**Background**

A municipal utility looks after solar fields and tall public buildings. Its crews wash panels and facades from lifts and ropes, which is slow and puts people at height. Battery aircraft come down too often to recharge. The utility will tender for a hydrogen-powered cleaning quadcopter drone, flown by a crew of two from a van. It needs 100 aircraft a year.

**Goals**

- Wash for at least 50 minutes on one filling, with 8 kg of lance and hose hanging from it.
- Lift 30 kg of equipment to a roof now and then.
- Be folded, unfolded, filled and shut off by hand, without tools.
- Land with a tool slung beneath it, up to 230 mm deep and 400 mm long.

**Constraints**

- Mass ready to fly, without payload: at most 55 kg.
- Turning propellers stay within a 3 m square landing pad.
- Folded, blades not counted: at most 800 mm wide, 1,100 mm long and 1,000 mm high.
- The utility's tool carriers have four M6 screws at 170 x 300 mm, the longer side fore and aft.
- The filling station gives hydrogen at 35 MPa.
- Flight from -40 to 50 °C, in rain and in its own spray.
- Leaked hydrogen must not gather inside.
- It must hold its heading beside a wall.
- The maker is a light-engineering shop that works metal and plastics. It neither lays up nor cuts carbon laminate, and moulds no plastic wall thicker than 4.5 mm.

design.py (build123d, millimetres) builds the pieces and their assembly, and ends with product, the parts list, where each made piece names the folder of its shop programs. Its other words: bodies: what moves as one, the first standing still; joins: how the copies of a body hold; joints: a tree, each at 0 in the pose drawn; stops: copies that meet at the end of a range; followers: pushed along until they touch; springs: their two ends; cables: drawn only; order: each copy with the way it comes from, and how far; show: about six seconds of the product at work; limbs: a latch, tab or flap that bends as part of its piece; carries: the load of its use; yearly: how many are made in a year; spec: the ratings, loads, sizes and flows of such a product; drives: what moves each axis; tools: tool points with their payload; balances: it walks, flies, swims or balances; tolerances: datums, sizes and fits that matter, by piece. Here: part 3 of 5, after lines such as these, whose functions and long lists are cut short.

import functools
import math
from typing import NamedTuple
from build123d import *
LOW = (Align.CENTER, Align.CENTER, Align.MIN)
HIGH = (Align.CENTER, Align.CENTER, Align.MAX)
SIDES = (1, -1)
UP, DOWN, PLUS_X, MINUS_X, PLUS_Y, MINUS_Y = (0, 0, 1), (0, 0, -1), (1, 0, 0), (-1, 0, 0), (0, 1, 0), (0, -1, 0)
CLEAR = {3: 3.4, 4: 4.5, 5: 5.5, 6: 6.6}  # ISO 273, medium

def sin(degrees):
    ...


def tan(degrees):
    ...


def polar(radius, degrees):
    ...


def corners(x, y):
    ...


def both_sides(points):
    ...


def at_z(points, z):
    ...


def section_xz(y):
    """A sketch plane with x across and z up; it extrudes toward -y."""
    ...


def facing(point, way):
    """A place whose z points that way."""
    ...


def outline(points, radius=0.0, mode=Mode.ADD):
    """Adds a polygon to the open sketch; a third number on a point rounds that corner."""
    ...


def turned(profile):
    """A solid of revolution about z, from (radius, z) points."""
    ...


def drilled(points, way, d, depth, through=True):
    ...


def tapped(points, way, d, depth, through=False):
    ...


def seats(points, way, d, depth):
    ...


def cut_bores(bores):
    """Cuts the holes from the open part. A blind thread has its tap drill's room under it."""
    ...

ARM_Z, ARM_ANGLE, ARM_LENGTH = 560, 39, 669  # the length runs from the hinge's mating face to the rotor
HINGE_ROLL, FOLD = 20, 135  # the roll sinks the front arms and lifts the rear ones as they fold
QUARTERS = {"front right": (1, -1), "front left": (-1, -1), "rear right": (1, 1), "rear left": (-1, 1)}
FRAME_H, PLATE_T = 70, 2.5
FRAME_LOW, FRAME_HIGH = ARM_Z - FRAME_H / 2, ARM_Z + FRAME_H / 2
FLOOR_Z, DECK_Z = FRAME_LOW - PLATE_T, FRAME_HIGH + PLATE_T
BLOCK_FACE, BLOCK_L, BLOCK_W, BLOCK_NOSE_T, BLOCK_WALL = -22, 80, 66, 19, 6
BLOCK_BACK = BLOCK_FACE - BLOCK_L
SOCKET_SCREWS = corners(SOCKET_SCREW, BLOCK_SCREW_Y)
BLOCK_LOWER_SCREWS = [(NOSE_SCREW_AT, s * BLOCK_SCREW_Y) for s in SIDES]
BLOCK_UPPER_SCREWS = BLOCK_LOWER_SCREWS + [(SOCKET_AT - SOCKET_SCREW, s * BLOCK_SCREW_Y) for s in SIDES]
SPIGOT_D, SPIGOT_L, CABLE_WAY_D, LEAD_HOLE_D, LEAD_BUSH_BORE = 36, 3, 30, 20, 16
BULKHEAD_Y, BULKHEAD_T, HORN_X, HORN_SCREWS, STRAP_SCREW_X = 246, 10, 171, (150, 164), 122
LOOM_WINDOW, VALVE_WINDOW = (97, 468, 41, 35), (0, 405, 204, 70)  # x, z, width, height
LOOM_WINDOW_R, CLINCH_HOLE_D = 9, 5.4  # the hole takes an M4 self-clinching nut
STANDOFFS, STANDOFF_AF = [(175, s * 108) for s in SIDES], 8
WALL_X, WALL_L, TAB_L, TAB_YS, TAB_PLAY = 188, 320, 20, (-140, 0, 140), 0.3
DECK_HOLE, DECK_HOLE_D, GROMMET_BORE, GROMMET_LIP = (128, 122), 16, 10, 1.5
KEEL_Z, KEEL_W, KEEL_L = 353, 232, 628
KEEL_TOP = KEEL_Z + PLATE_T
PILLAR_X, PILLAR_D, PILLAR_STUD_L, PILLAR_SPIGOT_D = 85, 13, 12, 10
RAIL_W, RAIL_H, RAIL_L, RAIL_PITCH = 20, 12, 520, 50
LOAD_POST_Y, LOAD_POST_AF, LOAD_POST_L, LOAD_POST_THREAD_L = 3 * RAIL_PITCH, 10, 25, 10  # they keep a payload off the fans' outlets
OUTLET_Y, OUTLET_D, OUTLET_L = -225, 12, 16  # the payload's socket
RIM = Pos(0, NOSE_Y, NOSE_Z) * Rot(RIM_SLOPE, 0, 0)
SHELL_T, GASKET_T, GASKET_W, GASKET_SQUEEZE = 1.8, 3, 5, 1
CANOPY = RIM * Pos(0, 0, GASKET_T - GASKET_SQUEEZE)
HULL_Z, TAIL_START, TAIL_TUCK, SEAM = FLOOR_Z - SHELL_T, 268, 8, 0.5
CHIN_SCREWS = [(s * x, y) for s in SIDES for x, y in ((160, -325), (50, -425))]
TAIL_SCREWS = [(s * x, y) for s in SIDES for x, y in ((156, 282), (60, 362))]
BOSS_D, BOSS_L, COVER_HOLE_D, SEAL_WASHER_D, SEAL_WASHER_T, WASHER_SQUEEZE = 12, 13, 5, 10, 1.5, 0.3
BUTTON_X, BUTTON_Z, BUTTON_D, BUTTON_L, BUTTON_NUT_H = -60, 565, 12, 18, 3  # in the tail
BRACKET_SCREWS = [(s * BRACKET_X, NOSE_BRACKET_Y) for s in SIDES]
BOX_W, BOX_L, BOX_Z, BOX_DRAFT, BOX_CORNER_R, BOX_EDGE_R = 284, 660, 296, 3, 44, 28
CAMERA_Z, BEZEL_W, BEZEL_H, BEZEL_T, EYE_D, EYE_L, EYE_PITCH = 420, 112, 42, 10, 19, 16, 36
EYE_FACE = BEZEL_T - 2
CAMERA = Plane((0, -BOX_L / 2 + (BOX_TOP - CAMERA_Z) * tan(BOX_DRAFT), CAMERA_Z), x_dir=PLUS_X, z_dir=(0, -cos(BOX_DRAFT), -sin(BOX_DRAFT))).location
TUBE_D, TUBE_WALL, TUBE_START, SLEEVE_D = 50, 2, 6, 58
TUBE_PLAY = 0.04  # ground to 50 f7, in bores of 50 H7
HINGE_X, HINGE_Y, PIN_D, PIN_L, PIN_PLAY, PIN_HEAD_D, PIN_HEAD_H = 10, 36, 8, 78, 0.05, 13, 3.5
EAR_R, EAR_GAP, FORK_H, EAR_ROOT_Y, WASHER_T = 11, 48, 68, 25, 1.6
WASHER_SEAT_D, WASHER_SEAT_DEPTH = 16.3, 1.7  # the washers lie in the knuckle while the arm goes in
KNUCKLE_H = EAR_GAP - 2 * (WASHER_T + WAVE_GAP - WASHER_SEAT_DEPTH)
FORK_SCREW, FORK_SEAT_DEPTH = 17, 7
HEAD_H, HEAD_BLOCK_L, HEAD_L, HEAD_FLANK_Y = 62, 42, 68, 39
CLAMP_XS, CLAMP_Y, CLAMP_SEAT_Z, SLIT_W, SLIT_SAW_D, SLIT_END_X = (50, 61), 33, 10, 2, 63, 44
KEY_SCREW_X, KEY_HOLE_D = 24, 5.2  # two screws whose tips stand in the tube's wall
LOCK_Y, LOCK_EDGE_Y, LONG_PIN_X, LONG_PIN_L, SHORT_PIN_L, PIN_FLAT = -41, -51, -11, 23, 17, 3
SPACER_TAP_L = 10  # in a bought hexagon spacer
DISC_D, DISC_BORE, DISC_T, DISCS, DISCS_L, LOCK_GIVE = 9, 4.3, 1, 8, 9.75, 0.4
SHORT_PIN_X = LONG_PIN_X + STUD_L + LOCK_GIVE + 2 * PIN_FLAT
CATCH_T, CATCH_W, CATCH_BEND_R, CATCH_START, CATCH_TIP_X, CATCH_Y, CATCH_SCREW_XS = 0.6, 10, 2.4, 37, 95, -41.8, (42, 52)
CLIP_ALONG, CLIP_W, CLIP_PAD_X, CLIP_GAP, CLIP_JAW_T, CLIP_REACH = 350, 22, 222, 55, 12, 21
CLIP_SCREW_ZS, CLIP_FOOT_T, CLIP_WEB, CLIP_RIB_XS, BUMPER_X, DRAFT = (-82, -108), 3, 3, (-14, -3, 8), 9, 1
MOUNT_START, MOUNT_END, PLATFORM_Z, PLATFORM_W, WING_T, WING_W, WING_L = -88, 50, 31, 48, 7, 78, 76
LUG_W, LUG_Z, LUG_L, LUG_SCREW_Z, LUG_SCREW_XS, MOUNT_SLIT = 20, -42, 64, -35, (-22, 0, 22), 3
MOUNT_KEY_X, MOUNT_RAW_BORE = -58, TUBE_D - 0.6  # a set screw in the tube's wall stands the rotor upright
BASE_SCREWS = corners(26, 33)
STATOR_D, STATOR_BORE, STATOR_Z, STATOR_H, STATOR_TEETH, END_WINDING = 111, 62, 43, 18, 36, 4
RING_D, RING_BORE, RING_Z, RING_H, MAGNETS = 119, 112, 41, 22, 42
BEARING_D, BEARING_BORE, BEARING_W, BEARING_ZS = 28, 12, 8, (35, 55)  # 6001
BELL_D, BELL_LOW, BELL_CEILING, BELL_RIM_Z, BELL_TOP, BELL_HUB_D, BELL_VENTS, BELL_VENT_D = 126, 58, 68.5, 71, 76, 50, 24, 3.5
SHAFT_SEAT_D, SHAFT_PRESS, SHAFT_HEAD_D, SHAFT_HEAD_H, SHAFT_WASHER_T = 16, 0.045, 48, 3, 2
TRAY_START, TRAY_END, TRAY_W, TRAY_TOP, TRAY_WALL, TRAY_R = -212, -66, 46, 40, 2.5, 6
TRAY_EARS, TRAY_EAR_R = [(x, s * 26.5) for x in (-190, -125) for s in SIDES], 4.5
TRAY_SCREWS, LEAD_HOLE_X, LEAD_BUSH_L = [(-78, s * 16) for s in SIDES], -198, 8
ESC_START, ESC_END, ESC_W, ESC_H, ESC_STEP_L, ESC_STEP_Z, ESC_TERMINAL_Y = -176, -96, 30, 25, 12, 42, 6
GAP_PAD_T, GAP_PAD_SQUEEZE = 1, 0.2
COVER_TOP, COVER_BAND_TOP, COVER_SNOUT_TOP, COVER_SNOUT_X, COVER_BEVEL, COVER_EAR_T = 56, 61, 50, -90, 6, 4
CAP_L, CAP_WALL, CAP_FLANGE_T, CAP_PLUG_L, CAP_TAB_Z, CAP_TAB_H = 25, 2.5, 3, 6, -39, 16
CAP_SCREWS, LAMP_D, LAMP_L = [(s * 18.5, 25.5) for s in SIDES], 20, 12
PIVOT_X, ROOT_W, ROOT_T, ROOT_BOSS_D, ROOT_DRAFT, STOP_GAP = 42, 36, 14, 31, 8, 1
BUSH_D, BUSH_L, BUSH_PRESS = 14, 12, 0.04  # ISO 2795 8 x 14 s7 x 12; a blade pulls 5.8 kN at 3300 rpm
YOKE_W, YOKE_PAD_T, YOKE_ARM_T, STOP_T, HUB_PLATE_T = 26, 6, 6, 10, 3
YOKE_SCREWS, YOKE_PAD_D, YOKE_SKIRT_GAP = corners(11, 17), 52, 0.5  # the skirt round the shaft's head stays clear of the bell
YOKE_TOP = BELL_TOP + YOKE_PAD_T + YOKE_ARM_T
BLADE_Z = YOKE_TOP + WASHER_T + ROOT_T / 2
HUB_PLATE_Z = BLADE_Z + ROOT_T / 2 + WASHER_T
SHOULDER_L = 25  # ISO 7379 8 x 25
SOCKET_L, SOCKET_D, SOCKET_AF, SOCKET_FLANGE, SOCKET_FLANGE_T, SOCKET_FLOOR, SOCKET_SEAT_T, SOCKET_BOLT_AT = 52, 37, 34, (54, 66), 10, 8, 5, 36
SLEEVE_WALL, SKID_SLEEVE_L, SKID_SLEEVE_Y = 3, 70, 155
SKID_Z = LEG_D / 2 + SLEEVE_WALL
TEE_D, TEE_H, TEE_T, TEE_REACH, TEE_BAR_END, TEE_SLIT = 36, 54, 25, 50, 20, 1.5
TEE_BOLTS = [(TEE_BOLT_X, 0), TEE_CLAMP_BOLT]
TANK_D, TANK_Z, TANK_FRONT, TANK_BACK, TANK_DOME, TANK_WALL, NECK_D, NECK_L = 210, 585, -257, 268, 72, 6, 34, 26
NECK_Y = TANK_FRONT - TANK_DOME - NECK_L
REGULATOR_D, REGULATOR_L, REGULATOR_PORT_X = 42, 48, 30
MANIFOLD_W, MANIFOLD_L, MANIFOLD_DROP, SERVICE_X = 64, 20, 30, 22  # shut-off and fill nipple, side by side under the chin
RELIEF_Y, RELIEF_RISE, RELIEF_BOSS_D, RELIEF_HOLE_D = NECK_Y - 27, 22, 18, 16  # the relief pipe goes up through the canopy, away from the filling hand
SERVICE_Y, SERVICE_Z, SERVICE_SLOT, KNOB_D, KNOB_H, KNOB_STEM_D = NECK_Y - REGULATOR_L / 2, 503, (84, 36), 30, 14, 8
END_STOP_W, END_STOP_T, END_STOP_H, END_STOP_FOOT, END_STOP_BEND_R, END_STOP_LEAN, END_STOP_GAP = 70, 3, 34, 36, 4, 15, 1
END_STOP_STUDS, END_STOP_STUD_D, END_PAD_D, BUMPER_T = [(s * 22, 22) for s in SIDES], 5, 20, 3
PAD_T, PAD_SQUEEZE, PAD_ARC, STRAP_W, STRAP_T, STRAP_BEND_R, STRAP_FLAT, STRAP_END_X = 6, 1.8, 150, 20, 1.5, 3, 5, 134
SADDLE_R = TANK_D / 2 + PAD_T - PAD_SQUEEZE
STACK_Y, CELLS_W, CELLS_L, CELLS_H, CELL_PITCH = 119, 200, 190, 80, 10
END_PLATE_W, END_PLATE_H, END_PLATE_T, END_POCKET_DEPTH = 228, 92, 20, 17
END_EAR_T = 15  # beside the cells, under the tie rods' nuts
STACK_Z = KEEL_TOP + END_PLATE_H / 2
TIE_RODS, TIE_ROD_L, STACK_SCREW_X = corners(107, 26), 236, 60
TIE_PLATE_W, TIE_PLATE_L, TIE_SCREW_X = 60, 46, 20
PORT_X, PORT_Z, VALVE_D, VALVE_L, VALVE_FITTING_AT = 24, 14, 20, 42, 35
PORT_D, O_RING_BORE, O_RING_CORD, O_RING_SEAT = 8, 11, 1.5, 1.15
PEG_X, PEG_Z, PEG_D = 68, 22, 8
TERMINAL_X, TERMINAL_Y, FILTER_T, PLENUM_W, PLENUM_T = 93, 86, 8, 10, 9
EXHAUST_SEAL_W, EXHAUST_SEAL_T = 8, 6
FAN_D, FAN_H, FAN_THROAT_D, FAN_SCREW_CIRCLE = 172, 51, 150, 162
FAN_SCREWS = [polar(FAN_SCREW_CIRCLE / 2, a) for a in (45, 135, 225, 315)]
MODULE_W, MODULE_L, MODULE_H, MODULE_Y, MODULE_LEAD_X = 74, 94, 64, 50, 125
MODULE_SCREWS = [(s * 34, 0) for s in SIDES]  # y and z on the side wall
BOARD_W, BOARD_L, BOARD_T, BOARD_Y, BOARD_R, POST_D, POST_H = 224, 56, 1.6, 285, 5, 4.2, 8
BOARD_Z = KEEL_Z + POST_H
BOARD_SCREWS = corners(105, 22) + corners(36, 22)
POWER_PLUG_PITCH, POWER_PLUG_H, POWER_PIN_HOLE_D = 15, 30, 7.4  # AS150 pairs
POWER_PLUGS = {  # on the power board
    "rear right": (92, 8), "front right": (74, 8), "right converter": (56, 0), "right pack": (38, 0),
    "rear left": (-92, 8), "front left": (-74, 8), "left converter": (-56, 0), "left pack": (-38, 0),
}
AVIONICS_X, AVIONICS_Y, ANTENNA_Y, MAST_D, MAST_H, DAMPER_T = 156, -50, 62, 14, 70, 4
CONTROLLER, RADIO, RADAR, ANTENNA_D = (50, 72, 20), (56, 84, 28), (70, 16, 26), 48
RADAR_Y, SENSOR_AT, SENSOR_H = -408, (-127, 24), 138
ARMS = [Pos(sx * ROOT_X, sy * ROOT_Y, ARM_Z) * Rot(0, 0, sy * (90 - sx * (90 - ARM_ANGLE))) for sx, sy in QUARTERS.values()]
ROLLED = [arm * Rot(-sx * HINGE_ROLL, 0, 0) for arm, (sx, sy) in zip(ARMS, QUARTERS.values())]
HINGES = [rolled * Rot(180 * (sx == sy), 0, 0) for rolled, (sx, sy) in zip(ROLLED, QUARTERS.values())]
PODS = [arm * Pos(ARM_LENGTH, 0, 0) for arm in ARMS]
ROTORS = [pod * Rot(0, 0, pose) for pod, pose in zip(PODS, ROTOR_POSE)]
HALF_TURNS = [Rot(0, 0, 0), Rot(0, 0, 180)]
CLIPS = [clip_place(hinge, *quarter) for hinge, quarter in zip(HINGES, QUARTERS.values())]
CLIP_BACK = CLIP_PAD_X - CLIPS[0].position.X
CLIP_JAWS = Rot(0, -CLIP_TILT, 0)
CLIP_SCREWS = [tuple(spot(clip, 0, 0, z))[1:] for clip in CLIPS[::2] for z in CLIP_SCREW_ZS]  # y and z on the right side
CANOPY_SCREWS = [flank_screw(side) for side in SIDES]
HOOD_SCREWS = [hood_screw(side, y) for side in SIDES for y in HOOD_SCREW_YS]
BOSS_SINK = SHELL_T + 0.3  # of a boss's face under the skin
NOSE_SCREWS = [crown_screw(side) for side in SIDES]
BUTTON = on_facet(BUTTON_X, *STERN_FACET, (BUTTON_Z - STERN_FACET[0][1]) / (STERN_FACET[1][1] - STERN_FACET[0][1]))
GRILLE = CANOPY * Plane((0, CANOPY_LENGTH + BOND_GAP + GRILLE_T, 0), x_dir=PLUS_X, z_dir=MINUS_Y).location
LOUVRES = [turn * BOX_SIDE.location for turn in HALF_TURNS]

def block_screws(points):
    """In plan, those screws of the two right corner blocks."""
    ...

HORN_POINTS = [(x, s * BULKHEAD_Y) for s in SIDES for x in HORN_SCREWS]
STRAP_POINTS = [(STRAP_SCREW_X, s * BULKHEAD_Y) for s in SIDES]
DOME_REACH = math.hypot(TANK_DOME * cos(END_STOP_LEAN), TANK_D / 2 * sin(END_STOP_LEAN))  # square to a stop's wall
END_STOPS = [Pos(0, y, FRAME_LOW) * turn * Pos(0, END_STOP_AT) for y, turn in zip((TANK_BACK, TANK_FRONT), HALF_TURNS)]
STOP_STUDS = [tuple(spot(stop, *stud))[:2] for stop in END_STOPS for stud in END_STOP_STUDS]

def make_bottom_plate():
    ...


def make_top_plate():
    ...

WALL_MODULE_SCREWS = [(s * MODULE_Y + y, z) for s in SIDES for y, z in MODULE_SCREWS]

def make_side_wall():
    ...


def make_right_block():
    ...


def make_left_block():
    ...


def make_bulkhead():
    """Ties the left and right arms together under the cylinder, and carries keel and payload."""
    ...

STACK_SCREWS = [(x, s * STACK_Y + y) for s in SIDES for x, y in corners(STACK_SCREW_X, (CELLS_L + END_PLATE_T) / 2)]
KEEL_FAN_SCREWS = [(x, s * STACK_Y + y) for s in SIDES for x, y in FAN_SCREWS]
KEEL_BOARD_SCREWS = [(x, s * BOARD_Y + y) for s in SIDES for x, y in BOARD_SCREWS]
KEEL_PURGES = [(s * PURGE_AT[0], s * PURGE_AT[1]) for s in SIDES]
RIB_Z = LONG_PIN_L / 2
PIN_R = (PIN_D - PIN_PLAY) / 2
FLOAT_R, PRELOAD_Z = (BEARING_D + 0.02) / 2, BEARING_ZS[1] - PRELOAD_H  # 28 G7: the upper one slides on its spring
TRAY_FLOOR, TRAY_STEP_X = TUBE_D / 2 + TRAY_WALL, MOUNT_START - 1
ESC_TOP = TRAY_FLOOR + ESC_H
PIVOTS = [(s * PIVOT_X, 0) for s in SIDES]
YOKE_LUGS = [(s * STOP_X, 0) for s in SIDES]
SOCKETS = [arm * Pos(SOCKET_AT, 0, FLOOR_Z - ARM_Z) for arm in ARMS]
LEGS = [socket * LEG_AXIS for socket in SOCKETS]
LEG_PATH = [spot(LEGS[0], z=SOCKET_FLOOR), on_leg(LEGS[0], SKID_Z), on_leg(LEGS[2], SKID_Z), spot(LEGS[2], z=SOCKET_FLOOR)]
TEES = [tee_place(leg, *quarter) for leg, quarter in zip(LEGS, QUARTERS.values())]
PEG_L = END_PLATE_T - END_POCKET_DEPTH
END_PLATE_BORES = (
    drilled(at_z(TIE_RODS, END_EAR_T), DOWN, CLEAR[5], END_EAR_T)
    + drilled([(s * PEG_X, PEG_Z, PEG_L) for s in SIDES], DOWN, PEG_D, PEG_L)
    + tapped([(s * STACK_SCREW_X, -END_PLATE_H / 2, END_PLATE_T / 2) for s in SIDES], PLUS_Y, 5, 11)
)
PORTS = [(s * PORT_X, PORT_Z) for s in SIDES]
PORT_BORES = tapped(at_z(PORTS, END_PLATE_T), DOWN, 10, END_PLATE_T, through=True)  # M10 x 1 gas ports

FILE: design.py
O_RING_SEATS = [bore for z, way in ((0, UP), (END_PLATE_T, DOWN))  # against the cells, and under the valves' shoulders
                for bore in seats(at_z(PORTS, z), way, O_RING_BORE + 2 * O_RING_CORD, O_RING_SEAT)]
BLIND_BORES = tapped([(s * TIE_SCREW_X, END_PLATE_H / 2, END_PLATE_T / 2) for s in SIDES], MINUS_Y, 5, 11)
TIE_SCREWS = corners(TIE_SCREW_X, STACK_Y - (CELLS_L + END_PLATE_T) / 2)


def end_plate(bores):
    """Ribbed on the outside, so that the tie rods, at 4 kN each, press the cells evenly."""
    with BuildPart() as plate:
        with BuildSketch():
            RectangleRounded(END_PLATE_W, END_PLATE_H, 4)
        extrude(amount=END_PLATE_T)
        with BuildSketch(Plane.XY.offset(END_PLATE_T)):
            for x, y, w, h in ((PEG_X, PEG_Z, 60, 28), (PEG_X, -16, 60, 28), (0, -16, 66, 28)):
                with Locations(*[(s * x, y) for s in SIDES]):
                    RectangleRounded(w, h, 6.5)
        extrude(amount=-END_POCKET_DEPTH, mode=Mode.SUBTRACT)
        with Locations(*[(s * END_PLATE_W / 2, 0, END_EAR_T) for s in SIDES]):
            Box(END_PLATE_W - CELLS_W, END_PLATE_H, END_PLATE_T, align=LOW, mode=Mode.SUBTRACT)
        cut_bores(bores)
    return plate.part


def make_port_plate():
    return end_plate(END_PLATE_BORES + PORT_BORES + O_RING_SEATS)


def make_blind_plate():
    return end_plate(END_PLATE_BORES + BLIND_BORES)


def make_tie_plate():
    """Joins the stacks at the top, so that they and the keel are one beam."""
    with BuildPart() as plate:
        with BuildSketch():
            RectangleRounded(TIE_PLATE_W, TIE_PLATE_L, 5)
            with Locations(*TIE_SCREWS):
                Circle(CLEAR[5] / 2, mode=Mode.SUBTRACT)
        extrude(amount=PLATE_T)
    return plate.part


def make_exhaust_seal():
    """Between a fan and the box's floor, it keeps the spent air from coming round again."""
    return sleeve(FAN_THROAT_D + 2 * EXHAUST_SEAL_W, FAN_THROAT_D, EXHAUST_SEAL_T)


def make_plenum_seal():
    """Makes the fan draw through the cells."""
    with BuildPart() as seal:
        with BuildSketch():
            Rectangle(CELLS_W, CELLS_L)
            RectangleRounded(CELLS_W - 2 * PLENUM_W, CELLS_L - 2 * PLENUM_W, 6, mode=Mode.SUBTRACT)
        extrude(amount=PLENUM_T)
    return seal.part


def make_air_filter():
    with BuildPart() as foam:
        with BuildSketch():
            RectangleRounded(2 * TERMINAL_X - 16, CELLS_L + 1, 3)
        extrude(amount=FILTER_T)
    return foam.part


def make_damping_pad():
    with BuildPart() as pad:
        with BuildSketch():
            RectangleRounded(*CONTROLLER[:2], 4)
        extrude(amount=DAMPER_T)
    return pad.part


def make_cylinder_pad():
    """A strip of firm sponge rubber in each saddle and under each strap."""
    with BuildPart() as pad:
        with BuildSketch(Plane.XZ):
            with BuildLine():
                arcs = [CenterArc((0, 0), r, 90 - PAD_ARC / 2, PAD_ARC) for r in (SADDLE_R, SADDLE_R - PAD_T)]
                for end in (0, 1):
                    Line(arcs[0] @ end, arcs[1] @ end)
            make_face()
        extrude(amount=BULKHEAD_T / 2, both=True)
    return pad.part


STRAP_FOOT_Z, STRAP_REACH = DECK_Z - TANK_Z, SADDLE_R + STRAP_T + STRAP_BEND_R
STRAP_RISE = math.degrees(math.atan2(STRAP_FLAT, STRAP_REACH) + math.asin((STRAP_FOOT_Z + STRAP_T + STRAP_BEND_R) / math.hypot(STRAP_FLAT,
    STRAP_REACH)))
STRAP_BEND = Vector(polar(STRAP_REACH, STRAP_RISE)) + Vector(polar(STRAP_FLAT, STRAP_RISE - 90))  # the centre of a foot's bend


def make_cylinder_strap():
    with BuildPart() as strap:
        with BuildSketch(Plane.XZ):
            with BuildLine():
                tips = []
                for radius, bend in ((SADDLE_R, STRAP_BEND_R + STRAP_T), (SADDLE_R + STRAP_T, STRAP_BEND_R)):
                    arch = CenterArc((0, 0), radius, STRAP_RISE, 90 - STRAP_RISE)
                    knee = CenterArc(STRAP_BEND, bend, 180 + STRAP_RISE, 90 - STRAP_RISE)
                    Line(arch @ 0, knee @ 0)
                    tips.append((arch @ 1, Line(knee @ 1, (STRAP_END_X, STRAP_BEND.Y - bend)) @ 1))
                for ends in zip(*tips):
                    Line(*ends)
            make_face()
            mirror(about=Plane.YZ)
        extrude(amount=STRAP_W / 2, both=True)
        cut_bores(drilled([(s * STRAP_SCREW_X, 0, STRAP_FOOT_Z) for s in SIDES], UP, CLEAR[5], STRAP_T))
    return strap.part


DOME_TOUCH_Z = TANK_Z - (TANK_D / 2) ** 2 * sin(END_STOP_LEAN) / DOME_REACH
END_PAD = Rot(-END_STOP_LEAN, 0, 0) * facing((0, 0, round(DOME_TOUCH_Z - FRAME_LOW)), PLUS_Y)


def make_cylinder_stop():
    """A padded angle before each dome, which holds the cylinder lengthwise to 15 g; y points away from it."""
    lean, inside = Vector(polar(1, 90 - END_STOP_LEAN)), Vector(polar(END_STOP_T, -END_STOP_LEAN))
    top, heel = lean * END_STOP_H, END_STOP_T * tan(45 + END_STOP_LEAN / 2)
    with BuildPart() as stop:
        with BuildSketch(Plane.YZ):
            outline([(0, 0, END_STOP_BEND_R + END_STOP_T), (END_STOP_FOOT, 0), (END_STOP_FOOT, END_STOP_T), (heel, END_STOP_T, END_STOP_BEND_R),
                     tuple(top + inside)[:2], tuple(top)[:2]])
        extrude(amount=END_STOP_W / 2, both=True)
        cut_bores(drilled(at_z(END_STOP_STUDS, 0), UP, CLEAR[5], END_STOP_T))
    return stop.part


def make_antenna_mast():
    """Lifts an antenna beside the cylinder, and its compass away from the power leads."""
    foot = [(MAST_D / 2 - 2, 0), (ANTENNA_D / 2, 0), (ANTENNA_D / 2, 2), (MAST_D / 2, 5, 4)]
    with BuildPart() as mast:
        add(turned(foot + [(r, MAST_H - z, *rounded) for r, z, *rounded in reversed(foot)]))
    return mast.part


def circuit_board(bores=()):
    with BuildPart() as board:
        with BuildSketch():
            RectangleRounded(BOARD_W, BOARD_L, BOARD_R)
            with Locations(*BOARD_SCREWS):
                Circle(1.6, mode=Mode.SUBTRACT)
        extrude(amount=BOARD_T)
        if bores:
            cut_bores(bores)
    return board.part


def make_power_board():
    pins = [(x, y + s * POWER_PLUG_PITCH / 2, 0) for x, y in POWER_PLUGS.values() for s in SIDES]
    return circuit_board(drilled(pins, UP, POWER_PIN_HOLE_D, BOARD_T))


def make_control_board():
    return circuit_board()


# ================================================================ Bought parts

CAP_HEADS = {3: (5.5, 2.5), 4: (7, 3), 5: (8.5, 4), 6: (10, 5)}  # ISO 4762: head, key
BUTTON_HEADS = {3: (5.7, 1.65, 2), 4: (7.6, 2.2, 2.5), 5: (9.5, 2.75, 3), 6: (10.5, 3.3, 4)}  # ISO 7380: head, height, key
LOCK_NUTS = {4: (7, 3.2, 5), 5: (8, 4.7, 6.2), 6: (10, 5.2, 7)}  # ISO 10511: flats, hexagon, height


def socket_screw(profile, key, top, depth):
    with BuildPart() as screw:
        add(turned(profile))
        with BuildSketch(Plane.XY.offset(top)):
            RegularPolygon(key / 2, 6, major_radius=False)
        extrude(amount=-depth, mode=Mode.SUBTRACT)
    return screw.part


def shank(d, length):
    return [(0, -length), (0.38 * d, -length), (d / 2, 0.12 * d - length), (d / 2, 0)]


@functools.cache
def cap_screw(d, length):
    head, key = CAP_HEADS[d]
    return socket_screw([*shank(d, length), (head / 2, 0), (head / 2, 0.9 * d), (0.45 * head, d), (0, d)], key, d, 0.55 * d)


@functools.cache
def button_screw(d, length):
    head, height, key = BUTTON_HEADS[d]
    dome = [(head / 2, 0), (head / 2, 0.15 * height), (0.45 * head, 0.4 * height), (0.62 * key, height), (0, height)]
    return socket_screw(shank(d, length) + dome, key, height, 0.6 * height)


def shoulder_screw():
    """ISO 7379 8 x 25, M6."""
    tip = SHOULDER_L + 11
    return socket_screw([*shank(6, tip)[:3], (3, -SHOULDER_L), (PIN_R, -SHOULDER_L), (PIN_R, 0), (6.5, 0), (6.5, 5), (6, 5.5), (0, 5.5)], 4, 5.5, 3)


def set_screw(d, length):
    return socket_screw([*shank(d, length), (0, 0)], d / 2, 0, 0.6 * d)


def clinch_stud(d, length):
    return turned([(r, -z) for r, z in shank(d, length)] + [(0, 0)])


def tapping_screw():
    return turned([(0, -9.5), (0.3, -9.5), (1.45, -7.2), (1.45, 0), (2.75, 0), (2.75, 1.4), (1.8, 2.4), (0, 2.4)])


@functools.cache
def lock_nut(d):
    flats, hexagon, height = LOCK_NUTS[d]
    with BuildPart() as nut:
        with BuildSketch():
            RegularPolygon(flats / 2, 6, major_radius=False)
        extrude(amount=hexagon)
        Cylinder(0.46 * flats, height, align=LOW)
        Cylinder(d / 2, height, align=LOW, mode=Mode.SUBTRACT)
    return nut.part


def grommet(hole, bore, wall):
    """z = 0 is the underside of the wall that its groove takes."""
    groove, lip, top = hole / 2, hole / 2 + GROMMET_LIP, wall + GROMMET_LIP
    return turned([(bore / 2, -GROMMET_LIP, 1), (lip, -GROMMET_LIP, 1), (lip, 0), (groove, 0),
                   (groove, wall), (lip, wall), (lip, top, 1), (bore / 2, top, 1)])


def edge_trim():
    """Laid round a bulkhead's loom window."""
    _, _, w, h = LOOM_WINDOW
    with BuildPart() as trim:
        for outer, inner, lip, mode in ((GROMMET_LIP, -GROMMET_LIP, GROMMET_LIP, Mode.ADD), (2 * GROMMET_LIP, 0, 0, Mode.SUBTRACT)):
            with BuildSketch():
                RectangleRounded(w + 2 * outer, h + 2 * outer, LOOM_WINDOW_R + outer)
                RectangleRounded(w + 2 * inner, h + 2 * inner, LOOM_WINDOW_R + inner, mode=Mode.SUBTRACT)
            extrude(amount=BULKHEAD_T / 2 + lip, both=True, mode=mode)
    return trim.part


STANDOFF_BORES = tapped([(0, 0, 0)], UP, 4, 10) + tapped([(0, 0, FRAME_H)], DOWN, 4, 10)


def standoff():
    """Keeps a top plate from buckling, and takes a panel's screw."""
    with BuildPart() as part:
        with BuildSketch():
            RegularPolygon(STANDOFF_AF / 2, 6, major_radius=False)
        extrude(amount=FRAME_H)
        cut_bores(STANDOFF_BORES)
    return part.part


def push_button():
    """Its flange lies on z = 0."""
    r = BUTTON_D / 2
    return turned([(0, -BUTTON_L), (r, -BUTTON_L), (r, 0), (r + 1.5, 0), (r + 1.5, 0.7), (r, 1.5), (r - 1.5, 1.5), (r - 1.5, 2), (0, 2)])


def button_nut():
    with BuildPart() as nut:
        with BuildSketch():
            RegularPolygon(7, 6, major_radius=False)
            Circle(BUTTON_D / 2, mode=Mode.SUBTRACT)
        extrude(amount=BUTTON_NUT_H)
    return nut.part


def sleeve(outside, bore, length):
    """Washers, rings, spacers and tubes, standing on z = 0."""
    with BuildPart() as part:
        with BuildSketch():
            Circle(outside / 2)
            Circle(bore / 2, mode=Mode.SUBTRACT)
        extrude(amount=length)
    return part.part


def clinch_nut():
    return turned([(2, -0.9), (2.7, -0.9), (2.7, 0), (3.95, 0), (3.95, 2), (2, 2)])


def heat_set_insert():
    return turned([(2, -6), (2.5, -6), (2.5, 0), (2, 0)])


def bumper(d):
    return turned([(0, -BUMPER_T), (0.42 * d, -BUMPER_T), (d / 2, 0), (0, 0)])


def tie_rod():
    return turned([*shank(5, TIE_ROD_L), (0, 0)])


def hexagon_spacer(d, flats, length, thread):
    """Male and female, along z from its shoulder."""
    with BuildPart() as spacer:
        with BuildSketch():
            RegularPolygon(flats / 2, 6, major_radius=False)
        extrude(amount=length)
        Cylinder(d / 2, thread, align=HIGH)
        cut_bores(seats([(0, 0, length)], DOWN, d, SPACER_TAP_L))
    return spacer.part

def disc_springs():
    """Stacked rim to rim and bore to bore, as fitted."""
    pair, flat = 2 * DISCS_L / DISCS, 0.3
    dish = pair / 2 - DISC_T
    disc = [(DISC_BORE / 2, 0), (DISC_BORE / 2 + flat, 0), (DISC_D / 2, dish), (DISC_D / 2, pair / 2), (DISC_D / 2 - flat, pair / 2), (DISC_BORE / 2, DISC_T)]
    discs = [turned(disc), turned([(r, pair - z) for r, z in disc])]
    with BuildPart() as stack, Locations(*[(0, 0, k * pair) for k in range(DISCS // 2)]):
        add(discs)
    return stack.part


def arm_tube():
    """Drilled for the key screws of a right and of a left head, so that one tube serves all arms."""
    with BuildPart() as tube:
        with BuildSketch(Plane.YZ.offset(TUBE_START)):
            Circle((TUBE_D - TUBE_PLAY) / 2)
            Circle(TUBE_D / 2 - TUBE_WALL, mode=Mode.SUBTRACT)
        extrude(amount=ARM_LENGTH + MOUNT_END - TUBE_START)
        cut_bores(drilled([(ARM_LENGTH + LEAD_HOLE_X, 0, 0)], UP, LEAD_HOLE_D, TUBE_D))
        cut_bores(drilled([(ARM_LENGTH + MOUNT_KEY_X, 0, 0)], UP, KEY_HOLE_D, TUBE_D))
        with Locations(*[Pos(KEY_SCREW_X, 0, 0) * Rot(s * HINGE_ROLL, 0, 0) for s in SIDES]):
            Cylinder(KEY_HOLE_D / 2, 2 * TUBE_D, mode=Mode.SUBTRACT)
    return tube.part


def stator():
    """A laminated ring of 36 wound teeth."""
    coil_r, coil_l = STATOR_D / 2 - 9, 14
    with BuildPart() as part:
        with BuildSketch(Plane.XY.offset(STATOR_Z)):
            Circle(STATOR_D / 2)
            Circle(STATOR_BORE / 2, mode=Mode.SUBTRACT)
            with PolarLocations(STATOR_D / 2 - 6, STATOR_TEETH, 180 / STATOR_TEETH):
                Rectangle(coil_l + 2, 0.6, mode=Mode.SUBTRACT)
        extrude(amount=STATOR_H)
        with Locations((0, 0, STATOR_Z + STATOR_H / 2)), PolarLocations(coil_r, STATOR_TEETH):
            Box(coil_l, 5.8, STATOR_H + 2 * END_WINDING)
    return part.part


def magnet_ring():
    """A steel ring with 42 magnets."""
    with BuildPart() as part:
        with BuildSketch(Plane.XY.offset(RING_Z)):
            Circle(RING_D / 2)
            Circle(RING_BORE / 2, mode=Mode.SUBTRACT)
            with PolarLocations(RING_BORE / 2, MAGNETS):
                Rectangle(4, 1.2, mode=Mode.SUBTRACT)
        extrude(amount=RING_H)
    return part.part


def unit(size, radius=3.0):
    """The case of a bought unit, standing on z = 0."""
    with BuildPart() as case:
        with BuildSketch():
            RectangleRounded(*size[:2], radius)
        extrude(amount=size[2])
        chamfer(case.faces().sort_by(Axis.Z)[-1].edges(), 1)
    return case.part


def motor_controller():
    """The supply's two screw terminals lie on a step at its inboard end."""
    with BuildPart() as part:
        with Locations(((ESC_START + ESC_END) / 2, 0, TRAY_FLOOR)):
            add(unit((ESC_END - ESC_START, ESC_W, ESC_H)))
        with Locations((ESC_START, 0, ESC_STEP_Z)):
            Box(2 * ESC_STEP_L, ESC_W, ESC_H, align=LOW, mode=Mode.SUBTRACT)
        with Locations(*[(ESC_START + ESC_STEP_L / 2, s * ESC_TERMINAL_Y, ESC_STEP_Z) for s in SIDES]):
            Cylinder(3.5, 5, align=LOW)
    return part.part


def gap_pad():
    with BuildPart() as pad, Locations(((ESC_START + ESC_STEP_L + ESC_END) / 2, 0, ESC_TOP)):
        Box(ESC_END - ESC_START - ESC_STEP_L - 4, ESC_W - 2, GAP_PAD_T, align=LOW)
    return pad.part


def payload_socket():
    """Its flange lies on z = 0."""
    r = OUTLET_D / 2
    return turned([(0, -OUTLET_L), (r, -OUTLET_L), (r, 0), (r + 2.5, 0), (r + 2.5, 2), (r, 2), (r, 10), (r - 1.5, 10), (r - 1.5, 3), (0, 3)])


def lamp(d, length):
    """A round body with a domed lens at z = 0."""
    return turned([(0, -length), (d / 2, -length), (d / 2, 0), (d / 2 - 2, 0), (d / 4, 1.2), (0, 1.6)])


def hydrogen_cylinder():
    """Along z, with its neck up at z = 0; the neck is tapped M18 x 1.5."""
    first, last = -NECK_L - TANK_DOME, -NECK_L - TANK_DOME - (TANK_BACK - TANK_FRONT)
    with BuildPart() as tank:
        for wall, mode in ((0, Mode.ADD), (TANK_WALL, Mode.SUBTRACT)):
            with BuildSketch(Plane.XZ):
                with Locations((0, first), (0, last)):
                    Ellipse(TANK_D / 2 - wall, TANK_DOME - wall)
                with Locations((0, (first + last) / 2)):
                    Rectangle(TANK_D - 2 * wall, first - last)
                split(bisect_by=Plane.YZ)
            revolve(axis=Axis.Z, mode=mode)
        Cylinder(NECK_D / 2, NECK_L + 2 * TANK_WALL, align=HIGH)
        Cylinder(9, NECK_L + 2 * TANK_WALL, align=HIGH, mode=Mode.SUBTRACT)
    return tank.part


SERVICE_PORTS = [facing((k * SERVICE_X, -MANIFOLD_DROP, REGULATOR_L / 2), MINUS_Y) for k in (-1, 1)]  # shut-off, fill
RELIEF_PORT = facing((0, RELIEF_RISE, NECK_Y - RELIEF_Y), PLUS_Y)
SERVICE_L, FITTING_THREAD_L = TANK_Z - MANIFOLD_DROP - SERVICE_Z, 8
REGULATOR_BORES = (
    tapped([SERVICE_PORTS[1].position], PLUS_Y, 10, FITTING_THREAD_L + 2)
    + tapped([RELIEF_PORT.position], MINUS_Y, 10, FITTING_THREAD_L + 2)
)


def regulator():
    """Shut-off, fill port, pressure sensor, thermal relief and two push-in outlets in one body."""
    with BuildPart() as part:
        add(turned([(0, -20), (9, -20), (9, 0), (REGULATOR_D / 2, 0), (REGULATOR_D / 2, REGULATOR_L - 16),
                    (12, REGULATOR_L - 12), (12, REGULATOR_L), (0, REGULATOR_L)]))
        with Locations((0, 0, REGULATOR_L / 3)):
            Cylinder(6, 2 * REGULATOR_PORT_X, rotation=(0, 90, 0))
        with Locations((0, -MANIFOLD_DROP, REGULATOR_L / 2)):
            Box(MANIFOLD_W, MANIFOLD_L, MANIFOLD_L, align=(Align.CENTER, Align.MIN, Align.CENTER))
        with Locations(RELIEF_PORT):
            Cylinder(RELIEF_BOSS_D / 2, RELIEF_RISE, align=HIGH)
        cut_bores(REGULATOR_BORES + seats([SERVICE_PORTS[0].position], PLUS_Y, KNOB_STEM_D + PIN_PLAY, FITTING_THREAD_L))
    return part.part


def shut_off_knob():
    """The fluted knob and the stem of the regulator's quarter-turn valve."""
    with BuildPart() as knob:
        with BuildSketch(Plane.XY.offset(SERVICE_L)):
            Circle(KNOB_D / 2)
            with PolarLocations(KNOB_D / 2 + 2, 6):
                Circle(5, mode=Mode.SUBTRACT)
        extrude(amount=-KNOB_H)
        with Locations((0, 0, SERVICE_L)):
            Cylinder(KNOB_STEM_D / 2, SERVICE_L + FITTING_THREAD_L, align=HIGH)
    return knob.part


def gas_fitting(bore, tip):
    """A stem on an M10 x 1 thread and a hexagon; tip: the (radius, distance from the end) of its mouth."""
    with BuildPart() as fitting:
        with BuildSketch():
            RegularPolygon(6.5, 6, major_radius=False)
        extrude(amount=8)
        add(turned([(0, -FITTING_THREAD_L), (5, -FITTING_THREAD_L), *[(r, SERVICE_L - back) for r, back in tip], (0, SERVICE_L)]))
        Cylinder(bore / 2, 2 * SERVICE_L, mode=Mode.SUBTRACT)
    return fitting.part


def relief_pipe():
    return gas_fitting(6, [(5, 0)])


def relief_cap():
    """Sits loosely on the relief pipe, whose end is z = 0; its brim shades the canopy's hole."""
    return turned([(0, 0), (5, 0), (5, -8), (12, -8), (12, -6.5), (7, -4), (7, 2), (0, 2)])


def fill_nipple():
    return gas_fitting(2, [(5, 15), (4, 14), (4, 10), (3, 9), (3, 7), (4, 6), (4, 1), (3, 0)])


def gas_valve():
    """Screws into a stack's port; its push-in fitting points along x."""
    with BuildPart() as valve:
        add(turned([(0, -8), (5, -8), (5, 0), (8, 0), (8, 6), (VALVE_D / 2, 6), (VALVE_D / 2, VALVE_L - 1),
                    (VALVE_D / 2 - 1, VALVE_L), (0, VALVE_L)]))
        with Locations(facing((0, 0, VALVE_FITTING_AT), PLUS_X)):
            Cylinder(5, VALVE_D / 2 + 3, align=LOW)
    return valve.part


def cell_pack():
    """Graphite cells with upright air channels, between two current collectors and their insulating sheets."""
    with BuildPart() as cells:
        with BuildSketch():
            Rectangle(CELLS_W, CELLS_L)
            with GridLocations(0, CELL_PITCH, 1, CELLS_L // CELL_PITCH - 2):
                Rectangle(2 * TERMINAL_X - 24, 3, mode=Mode.SUBTRACT)
        extrude(amount=CELLS_H / 2, both=True)
        with Locations(*[(TERMINAL_X, s * TERMINAL_Y, CELLS_H / 2) for s in SIDES]):
            Cylinder(5, FILTER_T, align=LOW)
        with Locations(*[facing((x, y, PEG_Z), (0, y, 0)) for x, y in corners(PEG_X, CELLS_L / 2)]):
            Cylinder((PEG_D - 0.2) / 2, PEG_L, align=LOW)  # the ends of its alignment rods
        cut_bores(seats([(x, CELLS_L / 2, z) for x, z in PORTS], MINUS_Y, PORT_D, 10))  # the mouths of its hydrogen manifolds
    return cells.part


FAN_HUB_D, FAN_STRUT_H = 56, 5


def fan_frame():
    """Hangs from z = 0."""
    with BuildPart() as frame:
        add(turned([(FAN_THROAT_D / 2, 0), (FAN_D / 2, 0), (FAN_D / 2, -10), (FAN_THROAT_D / 2 + 3, -10),
                    (FAN_THROAT_D / 2 + 3, -FAN_H), (FAN_THROAT_D / 2, -FAN_H)]))
        with Locations((0, 0, -FAN_H)):
            Cylinder(FAN_HUB_D / 2, FAN_STRUT_H, align=LOW)
            Cylinder(FAN_HUB_D / 2 - 8, FAN_H - 14, align=LOW)
            with PolarLocations(0, 2, angular_range=180):
                Box(FAN_THROAT_D + 2, 7, FAN_STRUT_H, align=LOW)
        cut_bores(seats(at_z(FAN_SCREWS, 0), DOWN, 4, 10))
    return frame.part


def fan_impeller():
    low = FAN_STRUT_H + 2 - FAN_H
    with BuildPart() as impeller:
        with Locations((0, 0, (low - 4) / 2)), PolarLocations((FAN_THROAT_D + FAN_HUB_D) / 4 - 5, 7):
            Box((FAN_THROAT_D - FAN_HUB_D) / 2 + 2, 44, 2, rotation=(45, 0, 0))
        with Locations((0, 0, low)):
            Cylinder(FAN_HUB_D / 2, -low - 4, align=LOW)
            Cylinder(FAN_HUB_D / 2 - 7.95, FAN_H - 14 - FAN_STRUT_H - 2, align=LOW, mode=Mode.SUBTRACT)
    return impeller.part


MODULE_BORES = tapped([(0, y, z) for y, z in MODULE_SCREWS], MINUS_X, 4, 8)


def power_module(fins):
    """A converter or a battery pack, screwed to the side wall at x = 0; its leads leave downward."""
    with BuildPart() as module:
        with BuildSketch(Plane.XY.offset(-MODULE_H / 2)), Locations((-MODULE_W / 2, 0)):
            RectangleRounded(MODULE_W, MODULE_L, 5)
            for k in range(fins):
                with Locations((-MODULE_W / 2, 8 * (k - (fins - 1) / 2))):
                    Rectangle(12, 4, mode=Mode.SUBTRACT)
        extrude(amount=MODULE_H)
        cut_bores(MODULE_BORES)
    return module.part


def flight_controller():
    with BuildPart() as part:
        add(unit(CONTROLLER))
        with Locations(*[(x, s * CONTROLLER[1] / 2, CONTROLLER[2] / 2) for x in (-16, 16) for s in SIDES]):
            Box(10, 6, 6, mode=Mode.SUBTRACT)  # sockets
    return part.part


def radio():
    with BuildPart() as part:
        add(unit(RADIO))
        with Locations((0, 14, RADIO[2])):
            add(Pos(0, 0, -5) * sleeve(40, 16, 5), mode=Mode.SUBTRACT)  # its fan
        with Locations((0, -24, RADIO[2])), GridLocations(6, 0, 7, 1):
            Box(3, 22, 8, mode=Mode.SUBTRACT)
        with Locations(*[(s * (RADIO[0] / 2 - 6), RADIO[1] / 2 - 6, RADIO[2]) for s in SIDES]):
            Cone(4, 3, 50, align=LOW)  # the link's two antennas
    return part.part


def antenna():
    return turned([(0, 0), (ANTENNA_D / 2, 0), (ANTENNA_D / 2, 8), (ANTENNA_D / 2 - 7, 12), (ANTENNA_D / 2 - 9, 52, 8), (0, 52)])


def hydrogen_sensor():
    return turned([(0, 0), (12, 0), (12, 3), (4, 5), (4, SENSOR_H - 20), (10, SENSOR_H - 18), (10, SENSOR_H, 3), (0, SENSOR_H)])


# ================================================================ Where every copy sits


def each(frames, *local):
    return [frame * place for frame in frames for place in local]


def heads(points, way=UP):
    """Screws whose heads bear at these points and face that way."""
    return [facing(point, way) for point in points]


RIGHT_WALL = Plane((WALL_X, 0, ARM_Z), x_dir=PLUS_Y, z_dir=PLUS_X).location
WALLS = [RIGHT_WALL, Pos(-2 * WALL_X - PLATE_T, 0, 0) * RIGHT_WALL]
STACKS = each(HALF_TURNS, Pos(0, STACK_Y, STACK_Z))  # rear, front
OUTER_END = Plane((0, CELLS_L / 2, 0), x_dir=MINUS_X, z_dir=PLUS_Y).location
INNER_END = Rot(0, 0, 180) * OUTER_END
STACK_END = CELLS_L / 2 + END_PLATE_T
BOARDS = [Pos(0, s * BOARD_Y, BOARD_Z) for s in SIDES]  # power, control
TANK = Plane((0, NECK_Y, TANK_Z), x_dir=PLUS_X, z_dir=MINUS_Y).location
SADDLES = [Pos(0, s * BULKHEAD_Y, TANK_Z) for s in SIDES]
BLADES = each(ROTORS, Pos(PIVOT_X, 0, BLADE_Z), Rot(0, 0, 180) * Pos(PIVOT_X, 0, BLADE_Z))
HANDS = [sx * sy for sx, sy in QUARTERS.values()]  # two rotors of each hand, not four alike, so that it keeps its heading
CAPS = each(PODS, Plane((MOUNT_END, 0, 0), x_dir=PLUS_Y, z_dir=PLUS_X).location)
PINS = [rolled * Pos(HINGE_X, -sx * sy * HINGE_Y, 0) for rolled, (sx, sy) in zip(ROLLED, QUARTERS.values())]
COVER_SCREWS = each([CANOPY], *CANOPY_SCREWS) + HOOD_SCREWS + each([CANOPY], *NOSE_SCREWS)
ALONG_X = Plane((0, 0, 0), x_dir=PLUS_Y, z_dir=PLUS_X).location

PLACES = {
    "Bottom plate": [Pos(0, 0, FLOOR_Z)],
    "Top plate": each(HALF_TURNS, Pos(0, 0, FRAME_HIGH)),
    "Grommet": [Pos(x, y, FRAME_HIGH) for x, y in corners(*DECK_HOLE)],
    "Standoff": each(HALF_TURNS, *heads(at_z(STANDOFFS, FRAME_LOW))),
    "Standoff screw, thread lock": each(HALF_TURNS, *heads(at_z(STANDOFFS, DECK_Z))),
    "Hull nut": heads(at_z(CHIN_SCREWS + TAIL_SCREWS, FRAME_LOW)),
    "Stop stud": [Pos(x, y, FLOOR_Z) for x, y in STOP_STUDS],
    "Cylinder stop": END_STOPS,
    "Stop pad": each(END_STOPS, END_PAD),
    "Stop nut": heads(at_z(STOP_STUDS, FRAME_LOW + END_STOP_T)),
    "Block grommet": each(ARMS, Pos(BLOCK_BACK, 0, 0) * ALONG_X),
    "Edge trim": [section_xz(y).location * Pos(x, LOOM_WINDOW[1]) for x, y in corners(LOOM_WINDOW[0], BULKHEAD_Y)],
    "Side wall": WALLS,
    "Clinch nut": [facing((s * WALL_X, y, z), (-s, 0, 0)) for s in SIDES for y, z in CLIP_SCREWS],
    "Right corner block": ARMS[::2],
    "Left corner block": ARMS[1::2],
    "Bulkhead": [Pos(0, s * BULKHEAD_Y, 0) for s in SIDES],
    "Lower frame screw, thread lock": heads(at_z(both_sides(HORN_POINTS + block_screws(BLOCK_LOWER_SCREWS)), FLOOR_Z), DOWN),
    "Upper frame screw, thread lock": heads(at_z(both_sides(HORN_POINTS + block_screws(BLOCK_UPPER_SCREWS)), DECK_Z)),
    "Converter": each(HALF_TURNS, Pos(WALL_X, MODULE_Y, ARM_Z)),
    "Buffer battery": each(HALF_TURNS, Pos(WALL_X, -MODULE_Y, ARM_Z)),
    "Module screw, nylon patch": [facing((s * (WALL_X + PLATE_T), y, ARM_Z + z), (s, 0, 0)) for s in SIDES for y, z in WALL_MODULE_SCREWS],
    "Keel plate": [Pos(0, 0, KEEL_Z)],
    "Cell pack": STACKS,
    "Port plate": each(STACKS, OUTER_END),
    "Port O-ring": each(each(STACKS, OUTER_END), *heads(at_z(PORTS, O_RING_SEAT / 2))),
    "Valve O-ring": each(each(STACKS, OUTER_END), *heads(at_z(PORTS, END_PLATE_T - O_RING_SEAT / 2))),
    "Blind plate": each(STACKS, INNER_END),
    "Tie plate": [Pos(0, 0, KEEL_TOP + END_PLATE_H)],
    "Purge bush": heads(at_z(KEEL_PURGES, KEEL_TOP + GROMMET_LIP), DOWN),
    "Tie rod": each(STACKS, *heads([(x, TIE_ROD_L / 2, z) for x, z in TIE_RODS], PLUS_Y)),
    "Tie rod nut": each(STACKS, *[facing((x, s * (CELLS_L / 2 + END_EAR_T), z), (0, s, 0)) for s in SIDES for x, z in TIE_RODS]),
    "Plenum seal": each(STACKS, Pos(0, 0, -END_PLATE_H / 2)),
    "Air filter": each(STACKS, Pos(0, 0, CELLS_H / 2)),
    "Stack screw, thread lock": heads(at_z(STACK_SCREWS, KEEL_Z), DOWN) + heads(at_z(TIE_SCREWS, KEEL_TOP + END_PLATE_H + PLATE_T)),
    "Inlet valve": each(STACKS, Plane((PORT_X, STACK_END, PORT_Z), x_dir=PLUS_X, z_dir=PLUS_Y).location),
    "Purge valve": each(STACKS, Plane((-PORT_X, STACK_END, PORT_Z), x_dir=MINUS_X, z_dir=PLUS_Y).location),
    "Fan frame": [Pos(0, s * STACK_Y, KEEL_Z) for s in SIDES],
    "Fan impeller": [Pos(0, s * STACK_Y, KEEL_Z) for s in SIDES],
    "Fan screw, thread lock": heads(at_z(KEEL_FAN_SCREWS, KEEL_TOP)),
    "Power board": BOARDS[:1],
    "Control board": BOARDS[1:],
    "Board post": heads(at_z(KEEL_BOARD_SCREWS, KEEL_Z)),
    "Board screw, thread lock": heads(at_z(KEEL_BOARD_SCREWS, BOARD_Z + BOARD_T)),
    "Payload pillar": [Pos(x, y, BOX_Z) for x, y in corners(PILLAR_X, BULKHEAD_Y)],
    "Payload rail": [Pos(s * PILLAR_X, 0, BOX_Z - RAIL_H) for s in SIDES],
    "Rail screw, nylon patch": heads(at_z(corners(PILLAR_X, BULKHEAD_Y), BOX_Z - RAIL_H), DOWN),
    "Payload post, thread lock": heads(at_z(corners(PILLAR_X, LOAD_POST_Y), BOX_Z - RAIL_H), DOWN),
    "Hydrogen cylinder": [TANK],
    "Regulator": [TANK],
    "Shut-off knob": [TANK * SERVICE_PORTS[0]],
    "Relief pipe": [TANK * RELIEF_PORT],
    "Relief cap": [TANK * RELIEF_PORT * Pos(0, 0, SERVICE_L)],
    "Fill nipple": [TANK * SERVICE_PORTS[1]],
    "Cylinder pad": each(SADDLES, Rot(0, 180, 0)) + SADDLES,
    "Cylinder strap": SADDLES,
    "Strap screw, nylon patch": heads([(s * STRAP_SCREW_X, y, DECK_Z + STRAP_T) for _, y in STRAP_POINTS for s in SIDES]),
    "Damping pad": [Pos(AVIONICS_X, AVIONICS_Y, DECK_Z)],
    "Flight controller": [Pos(AVIONICS_X, AVIONICS_Y, DECK_Z + DAMPER_T)],
    "Radio": [Pos(-AVIONICS_X, AVIONICS_Y, DECK_Z)],
    "Antenna mast": [Pos(s * AVIONICS_X, ANTENNA_Y, DECK_Z) for s in SIDES],
    "RTK antenna": [Pos(s * AVIONICS_X, ANTENNA_Y, DECK_Z + MAST_H) for s in SIDES],
    "Hydrogen sensor": [Pos(*SENSOR_AT, DECK_Z)],
    "Obstacle radar": [Pos(0, RADAR_Y, FRAME_LOW)],
    "Canopy": [CANOPY],
    "Canopy gasket": [RIM * Pos(0, 0, -GASKET_SQUEEZE)],
    "Intake grille": [GRILLE],
    "Hood": [Pos()],
    "Chin": [RIM],
    "Tail": [Pos()],
    "Right panel": [Pos()],
    "Left panel": [Pos()],
    "Nose bracket": [Pos()],
    "Bracket screw, nylon patch": heads(at_z(BRACKET_SCREWS, HULL_Z), DOWN),
    "Hull screw, nylon patch": heads(at_z(CHIN_SCREWS + TAIL_SCREWS, HULL_Z), DOWN),
    "Panel screw, nylon patch": heads(at_z(both_sides(STANDOFFS), HULL_Z), DOWN),
    "Button seal": [BUTTON * Pos(0, 0, -WASHER_SQUEEZE / 2)],
    "Power button": [BUTTON * Pos(0, 0, SEAL_WASHER_T - WASHER_SQUEEZE)],
    "Button nut": [BUTTON * facing((0, 0, -SHELL_T), DOWN)],
    "Cover insert": heads(at_z(BRACKET_SCREWS, FRAME_LOW), DOWN) + each(COVER_SCREWS, Pos(0, 0, -BOSS_SINK)),
    "Sealing washer": each(COVER_SCREWS, Pos(0, 0, -WASHER_SQUEEZE / 2)),
    "Cover screw, nylon patch": each(COVER_SCREWS, Pos(0, 0, SEAL_WASHER_T - WASHER_SQUEEZE)),
    "Belly box": [Pos()],
    "Inlet louvre": LOUVRES,
    "Payload socket": heads([(0, OUTLET_Y, BOX_Z)], DOWN),
    "Payload socket nut": heads([(0, OUTLET_Y, BOX_Z + SHELL_T)]),
    "Exhaust seal": [Pos(0, s * STACK_Y, BOX_Z + SHELL_T) for s in SIDES],
    "Camera bezel": [CAMERA],
    "Bezel screw": each([CAMERA], *heads([(s * EYE_PITCH / 2, 0, -SHELL_T) for s in SIDES], DOWN)),
    "Camera": [CAMERA * Pos(0, 0, EYE_FACE)],
    "Work lamp": [CAMERA * Pos(s * EYE_PITCH, 0, EYE_FACE) for s in SIDES],
    "Leg frame": HALF_TURNS,
    "Leg socket": SOCKETS,
    "Socket screw, thread lock": each(SOCKETS, *heads(at_z(SOCKET_SCREWS, -SOCKET_SEAT_T), DOWN)),
    "Leg bolt": each(LEGS, facing((0, SOCKET_AF / 2, SOCKET_BOLT_AT), PLUS_Y)),
    "Leg nut": each(LEGS, facing((0, -SOCKET_AF / 2, SOCKET_BOLT_AT), MINUS_Y)),
    "Tee": TEES,
    "Tee cap": TEES,
    "Tee bolt": each(TEES, *heads([(x, TEE_T / 2, z) for x, z in TEE_BOLTS], PLUS_Y)),
    "Tee nut": each(TEES, *heads([(x, -TEE_T / 2, z) for x, z in TEE_BOLTS], MINUS_Y)),
    "Front crossbar": [TEES[0] * Pos(TEES[0].position.X, 0, 0)],
    "Rear crossbar": [TEES[2] * Pos(TEES[2].position.X, 0, 0)],
    "Skid sleeve": each(HALF_TURNS, *[facing((LEG_PATH[1].X, s * (SKID_SLEEVE_Y - SKID_SLEEVE_L / 2), SKID_Z), (0, s, 0)) for s in SIDES]),
    "Arm clip": CLIPS,
    "Clip bumper": each(CLIPS, *[CLIP_JAWS * facing((BUMPER_X, 0, s * CLIP_GAP / 2), (0, 0, s)) for s in SIDES]),
    "Clip screw, nylon patch": each(CLIPS, *heads([(CLIP_BACK + CLIP_FOOT_T, 0, z) for z in CLIP_SCREW_ZS], PLUS_X)),
    "Hinge fork": HINGES,
    "Fork screw, thread lock": each(HINGES, *heads([(-FORK_SEAT_DEPTH, y, z) for y, z in corners(FORK_SCREW, FORK_SCREW)], PLUS_X)),
    "Hinge pin": each(PINS, Pos(0, 0, FORK_H / 2)),
    "Hinge washer": each(PINS, *[facing((0, 0, s * EAR_GAP / 2), (0, 0, -s)) for s in SIDES]),
    "Wave washer": each(PINS, *[facing((0, 0, s * (KNUCKLE_H / 2 - WASHER_SEAT_DEPTH)), (0, 0, s)) for s in SIDES]),
    "Hinge nut washer": each(PINS, facing((0, 0, -FORK_H / 2), DOWN)),
    "Hinge nut": each(PINS, facing((0, 0, -FORK_H / 2 - WASHER_T), DOWN)),
    "Long pin": each(HINGES, Pos(LONG_PIN_X, LOCK_Y)),
    "Lock stud": each(HINGES, Pos(LONG_PIN_X + PIN_FLAT, LOCK_Y) * ALONG_X),
    "Short pin": each(HINGES, Pos(SHORT_PIN_X, LOCK_Y)),
    "Lock spring": each(HINGES, Pos(SHORT_PIN_X + PIN_FLAT, LOCK_Y) * ALONG_X),
    "Lock screw, nylon patch": each(HINGES, facing((SHORT_PIN_X + PIN_FLAT + DISCS_L, LOCK_Y, 0), PLUS_X)),
    "Lock handle": each(HINGES, Pos(SHORT_PIN_X, LOCK_Y)),
    "Arm head": HINGES,
    "Lock catch": HINGES,
    "Catch screw, thread lock": each(HINGES, *heads([(x, CATCH_Y, RIB_Z + CATCH_T) for x in CATCH_SCREW_XS])),
    "Head screw, thread lock": each(HINGES, *heads([(x, CLAMP_Y, CLAMP_SEAT_Z) for x in CLAMP_XS])),
    "Key screw, thread lock": each(HINGES, *[facing((KEY_SCREW_X, 0, s * HEAD_H / 2), (0, 0, s)) for s in SIDES]),
    "Arm tube": ARMS,
    "Motor mount": PODS,
    "Mount key, thread lock": each(PODS, Pos(MOUNT_KEY_X, 0, PLATFORM_Z)),
    "Mount screw, thread lock": each(PODS, *heads([(x, LUG_W / 2, LUG_SCREW_Z) for x in LUG_SCREW_XS], PLUS_Y)),
    "End cap": CAPS,
    "Cap screw, nylon patch": each(CAPS, *heads(at_z(CAP_SCREWS, CAP_FLANGE_T))),
    "Position lamp": each(CAPS, Pos(0, 0, CAP_L)),
    "Controller tray": PODS,
    "Tray screw, thread lock": each(PODS, *heads(at_z(TRAY_SCREWS, PLATFORM_Z + TRAY_WALL))),
    "Lead bush": each(PODS, Pos(LEAD_HOLE_X, 0, TRAY_FLOOR - LEAD_BUSH_L)),
    "Motor controller": PODS,
    "Thermal pad": PODS,
    "Controller cover": PODS,
    "Lid screw, nylon patch": each(PODS, *heads(at_z(TRAY_EARS, TRAY_TOP + COVER_EAR_T))),
    "Motor base": PODS,
    "Base screw, thread lock": each(PODS, *heads(at_z(BASE_SCREWS, PLATFORM_Z - WING_T), DOWN)),
    "Stator": PODS,
    "Bearing spring": each(PODS, Pos(0, 0, PRELOAD_Z)),
    "Bearing outer ring": each(PODS, *[Pos(0, 0, z) for z in BEARING_ZS]),
    "Bearing inner ring": each(ROTORS, *[Pos(0, 0, z) for z in BEARING_ZS]),
    "Bearing spacer": each(ROTORS, Pos(0, 0, BEARING_ZS[0] + BEARING_W)),
    "Motor shaft": ROTORS,
    "Shaft washer": each(ROTORS, Pos(0, 0, BEARING_ZS[0] - SHAFT_WASHER_T)),
    "Shaft screw, thread lock": each(ROTORS, facing((0, 0, BEARING_ZS[0] - SHAFT_WASHER_T), DOWN)),
    "Motor bell": ROTORS,
    "Magnet ring": ROTORS,
    "Hub yoke": ROTORS,
    "Yoke screw, thread lock": each(ROTORS, *heads(at_z(YOKE_SCREWS, BELL_TOP + YOKE_PAD_T))),
    "CW blade": [place for k, place in enumerate(BLADES) if HANDS[k // 2] < 0],
    "CCW blade": [place for k, place in enumerate(BLADES) if HANDS[k // 2] > 0],
    "CW blade core": [place for k, place in enumerate(BLADES) if HANDS[k // 2] < 0],
    "CCW blade core": [place for k, place in enumerate(BLADES) if HANDS[k // 2] > 0],
    "Blade bush": each(BLADES, Pos(0, 0, -BUSH_L / 2)),
    "Blade washer": each(BLADES, Pos(0, 0, -ROOT_T / 2 - WASHER_T), Pos(0, 0, ROOT_T / 2)),
    "Hub plate": each(ROTORS, Pos(0, 0, HUB_PLATE_Z)),
    "Hub screw, thread lock": each(ROTORS, *heads(at_z(YOKE_LUGS, HUB_PLATE_Z + HUB_PLATE_T))),
    "Blade bolt": each(ROTORS, *heads(at_z(PIVOTS, HUB_PLATE_Z + HUB_PLATE_T))),
    "Blade nut": each(ROTORS, *heads(at_z(PIVOTS, YOKE_TOP - YOKE_ARM_T), DOWN)),
}


def placed(name, piece):
    return [place * piece for place in PLACES[name]]


if __name__ == "__main__":
    nylon_washer = sleeve(16, 8.4, WASHER_T)
    assembly = Compound(children=[
        *placed("Bottom plate", make_bottom_plate()),  # Bottom plate
        *placed("Top plate", make_top_plate()),  # Top plate
        *placed("Grommet", grommet(DECK_HOLE_D, GROMMET_BORE, PLATE_T)),  # Grommet
        *placed("Standoff", standoff()),  # Standoff
        *placed("Standoff screw, thread lock", button_screw(4, 8)),  # Standoff screw, thread lock
        *placed("Hull nut", clinch_nut()),  # Hull nut
        *placed("Stop stud", clinch_stud(END_STOP_STUD_D, 16)),  # Stop stud
        *placed("Cylinder stop", make_cylinder_stop()),  # Cylinder stop

        *placed("Stop pad", bumper(END_PAD_D)),  # Stop pad
        *placed("Stop nut", lock_nut(5)),  # Stop nut
        *placed("Block grommet", grommet(LEAD_HOLE_D, LEAD_BUSH_BORE, BLOCK_WALL)),  # Block grommet
        *placed("Edge trim", edge_trim()),  # Edge trim
        *placed("Side wall", make_side_wall()),  # Side wall
        *placed("Clinch nut", clinch_nut()),  # Clinch nut
        *placed("Right corner block", make_right_block()),  # Right corner block
        *placed("Left corner block", make_left_block()),  # Left corner block
        *placed("Bulkhead", make_bulkhead()),  # Bulkhead
        *placed("Lower frame screw, thread lock", button_screw(5, 12)),  # Lower frame screw, thread lock
        *placed("Upper frame screw, thread lock", button_screw(5, 12)),  # Upper frame screw, thread lock
        *placed("Converter", power_module(fins=10)),  # Converter
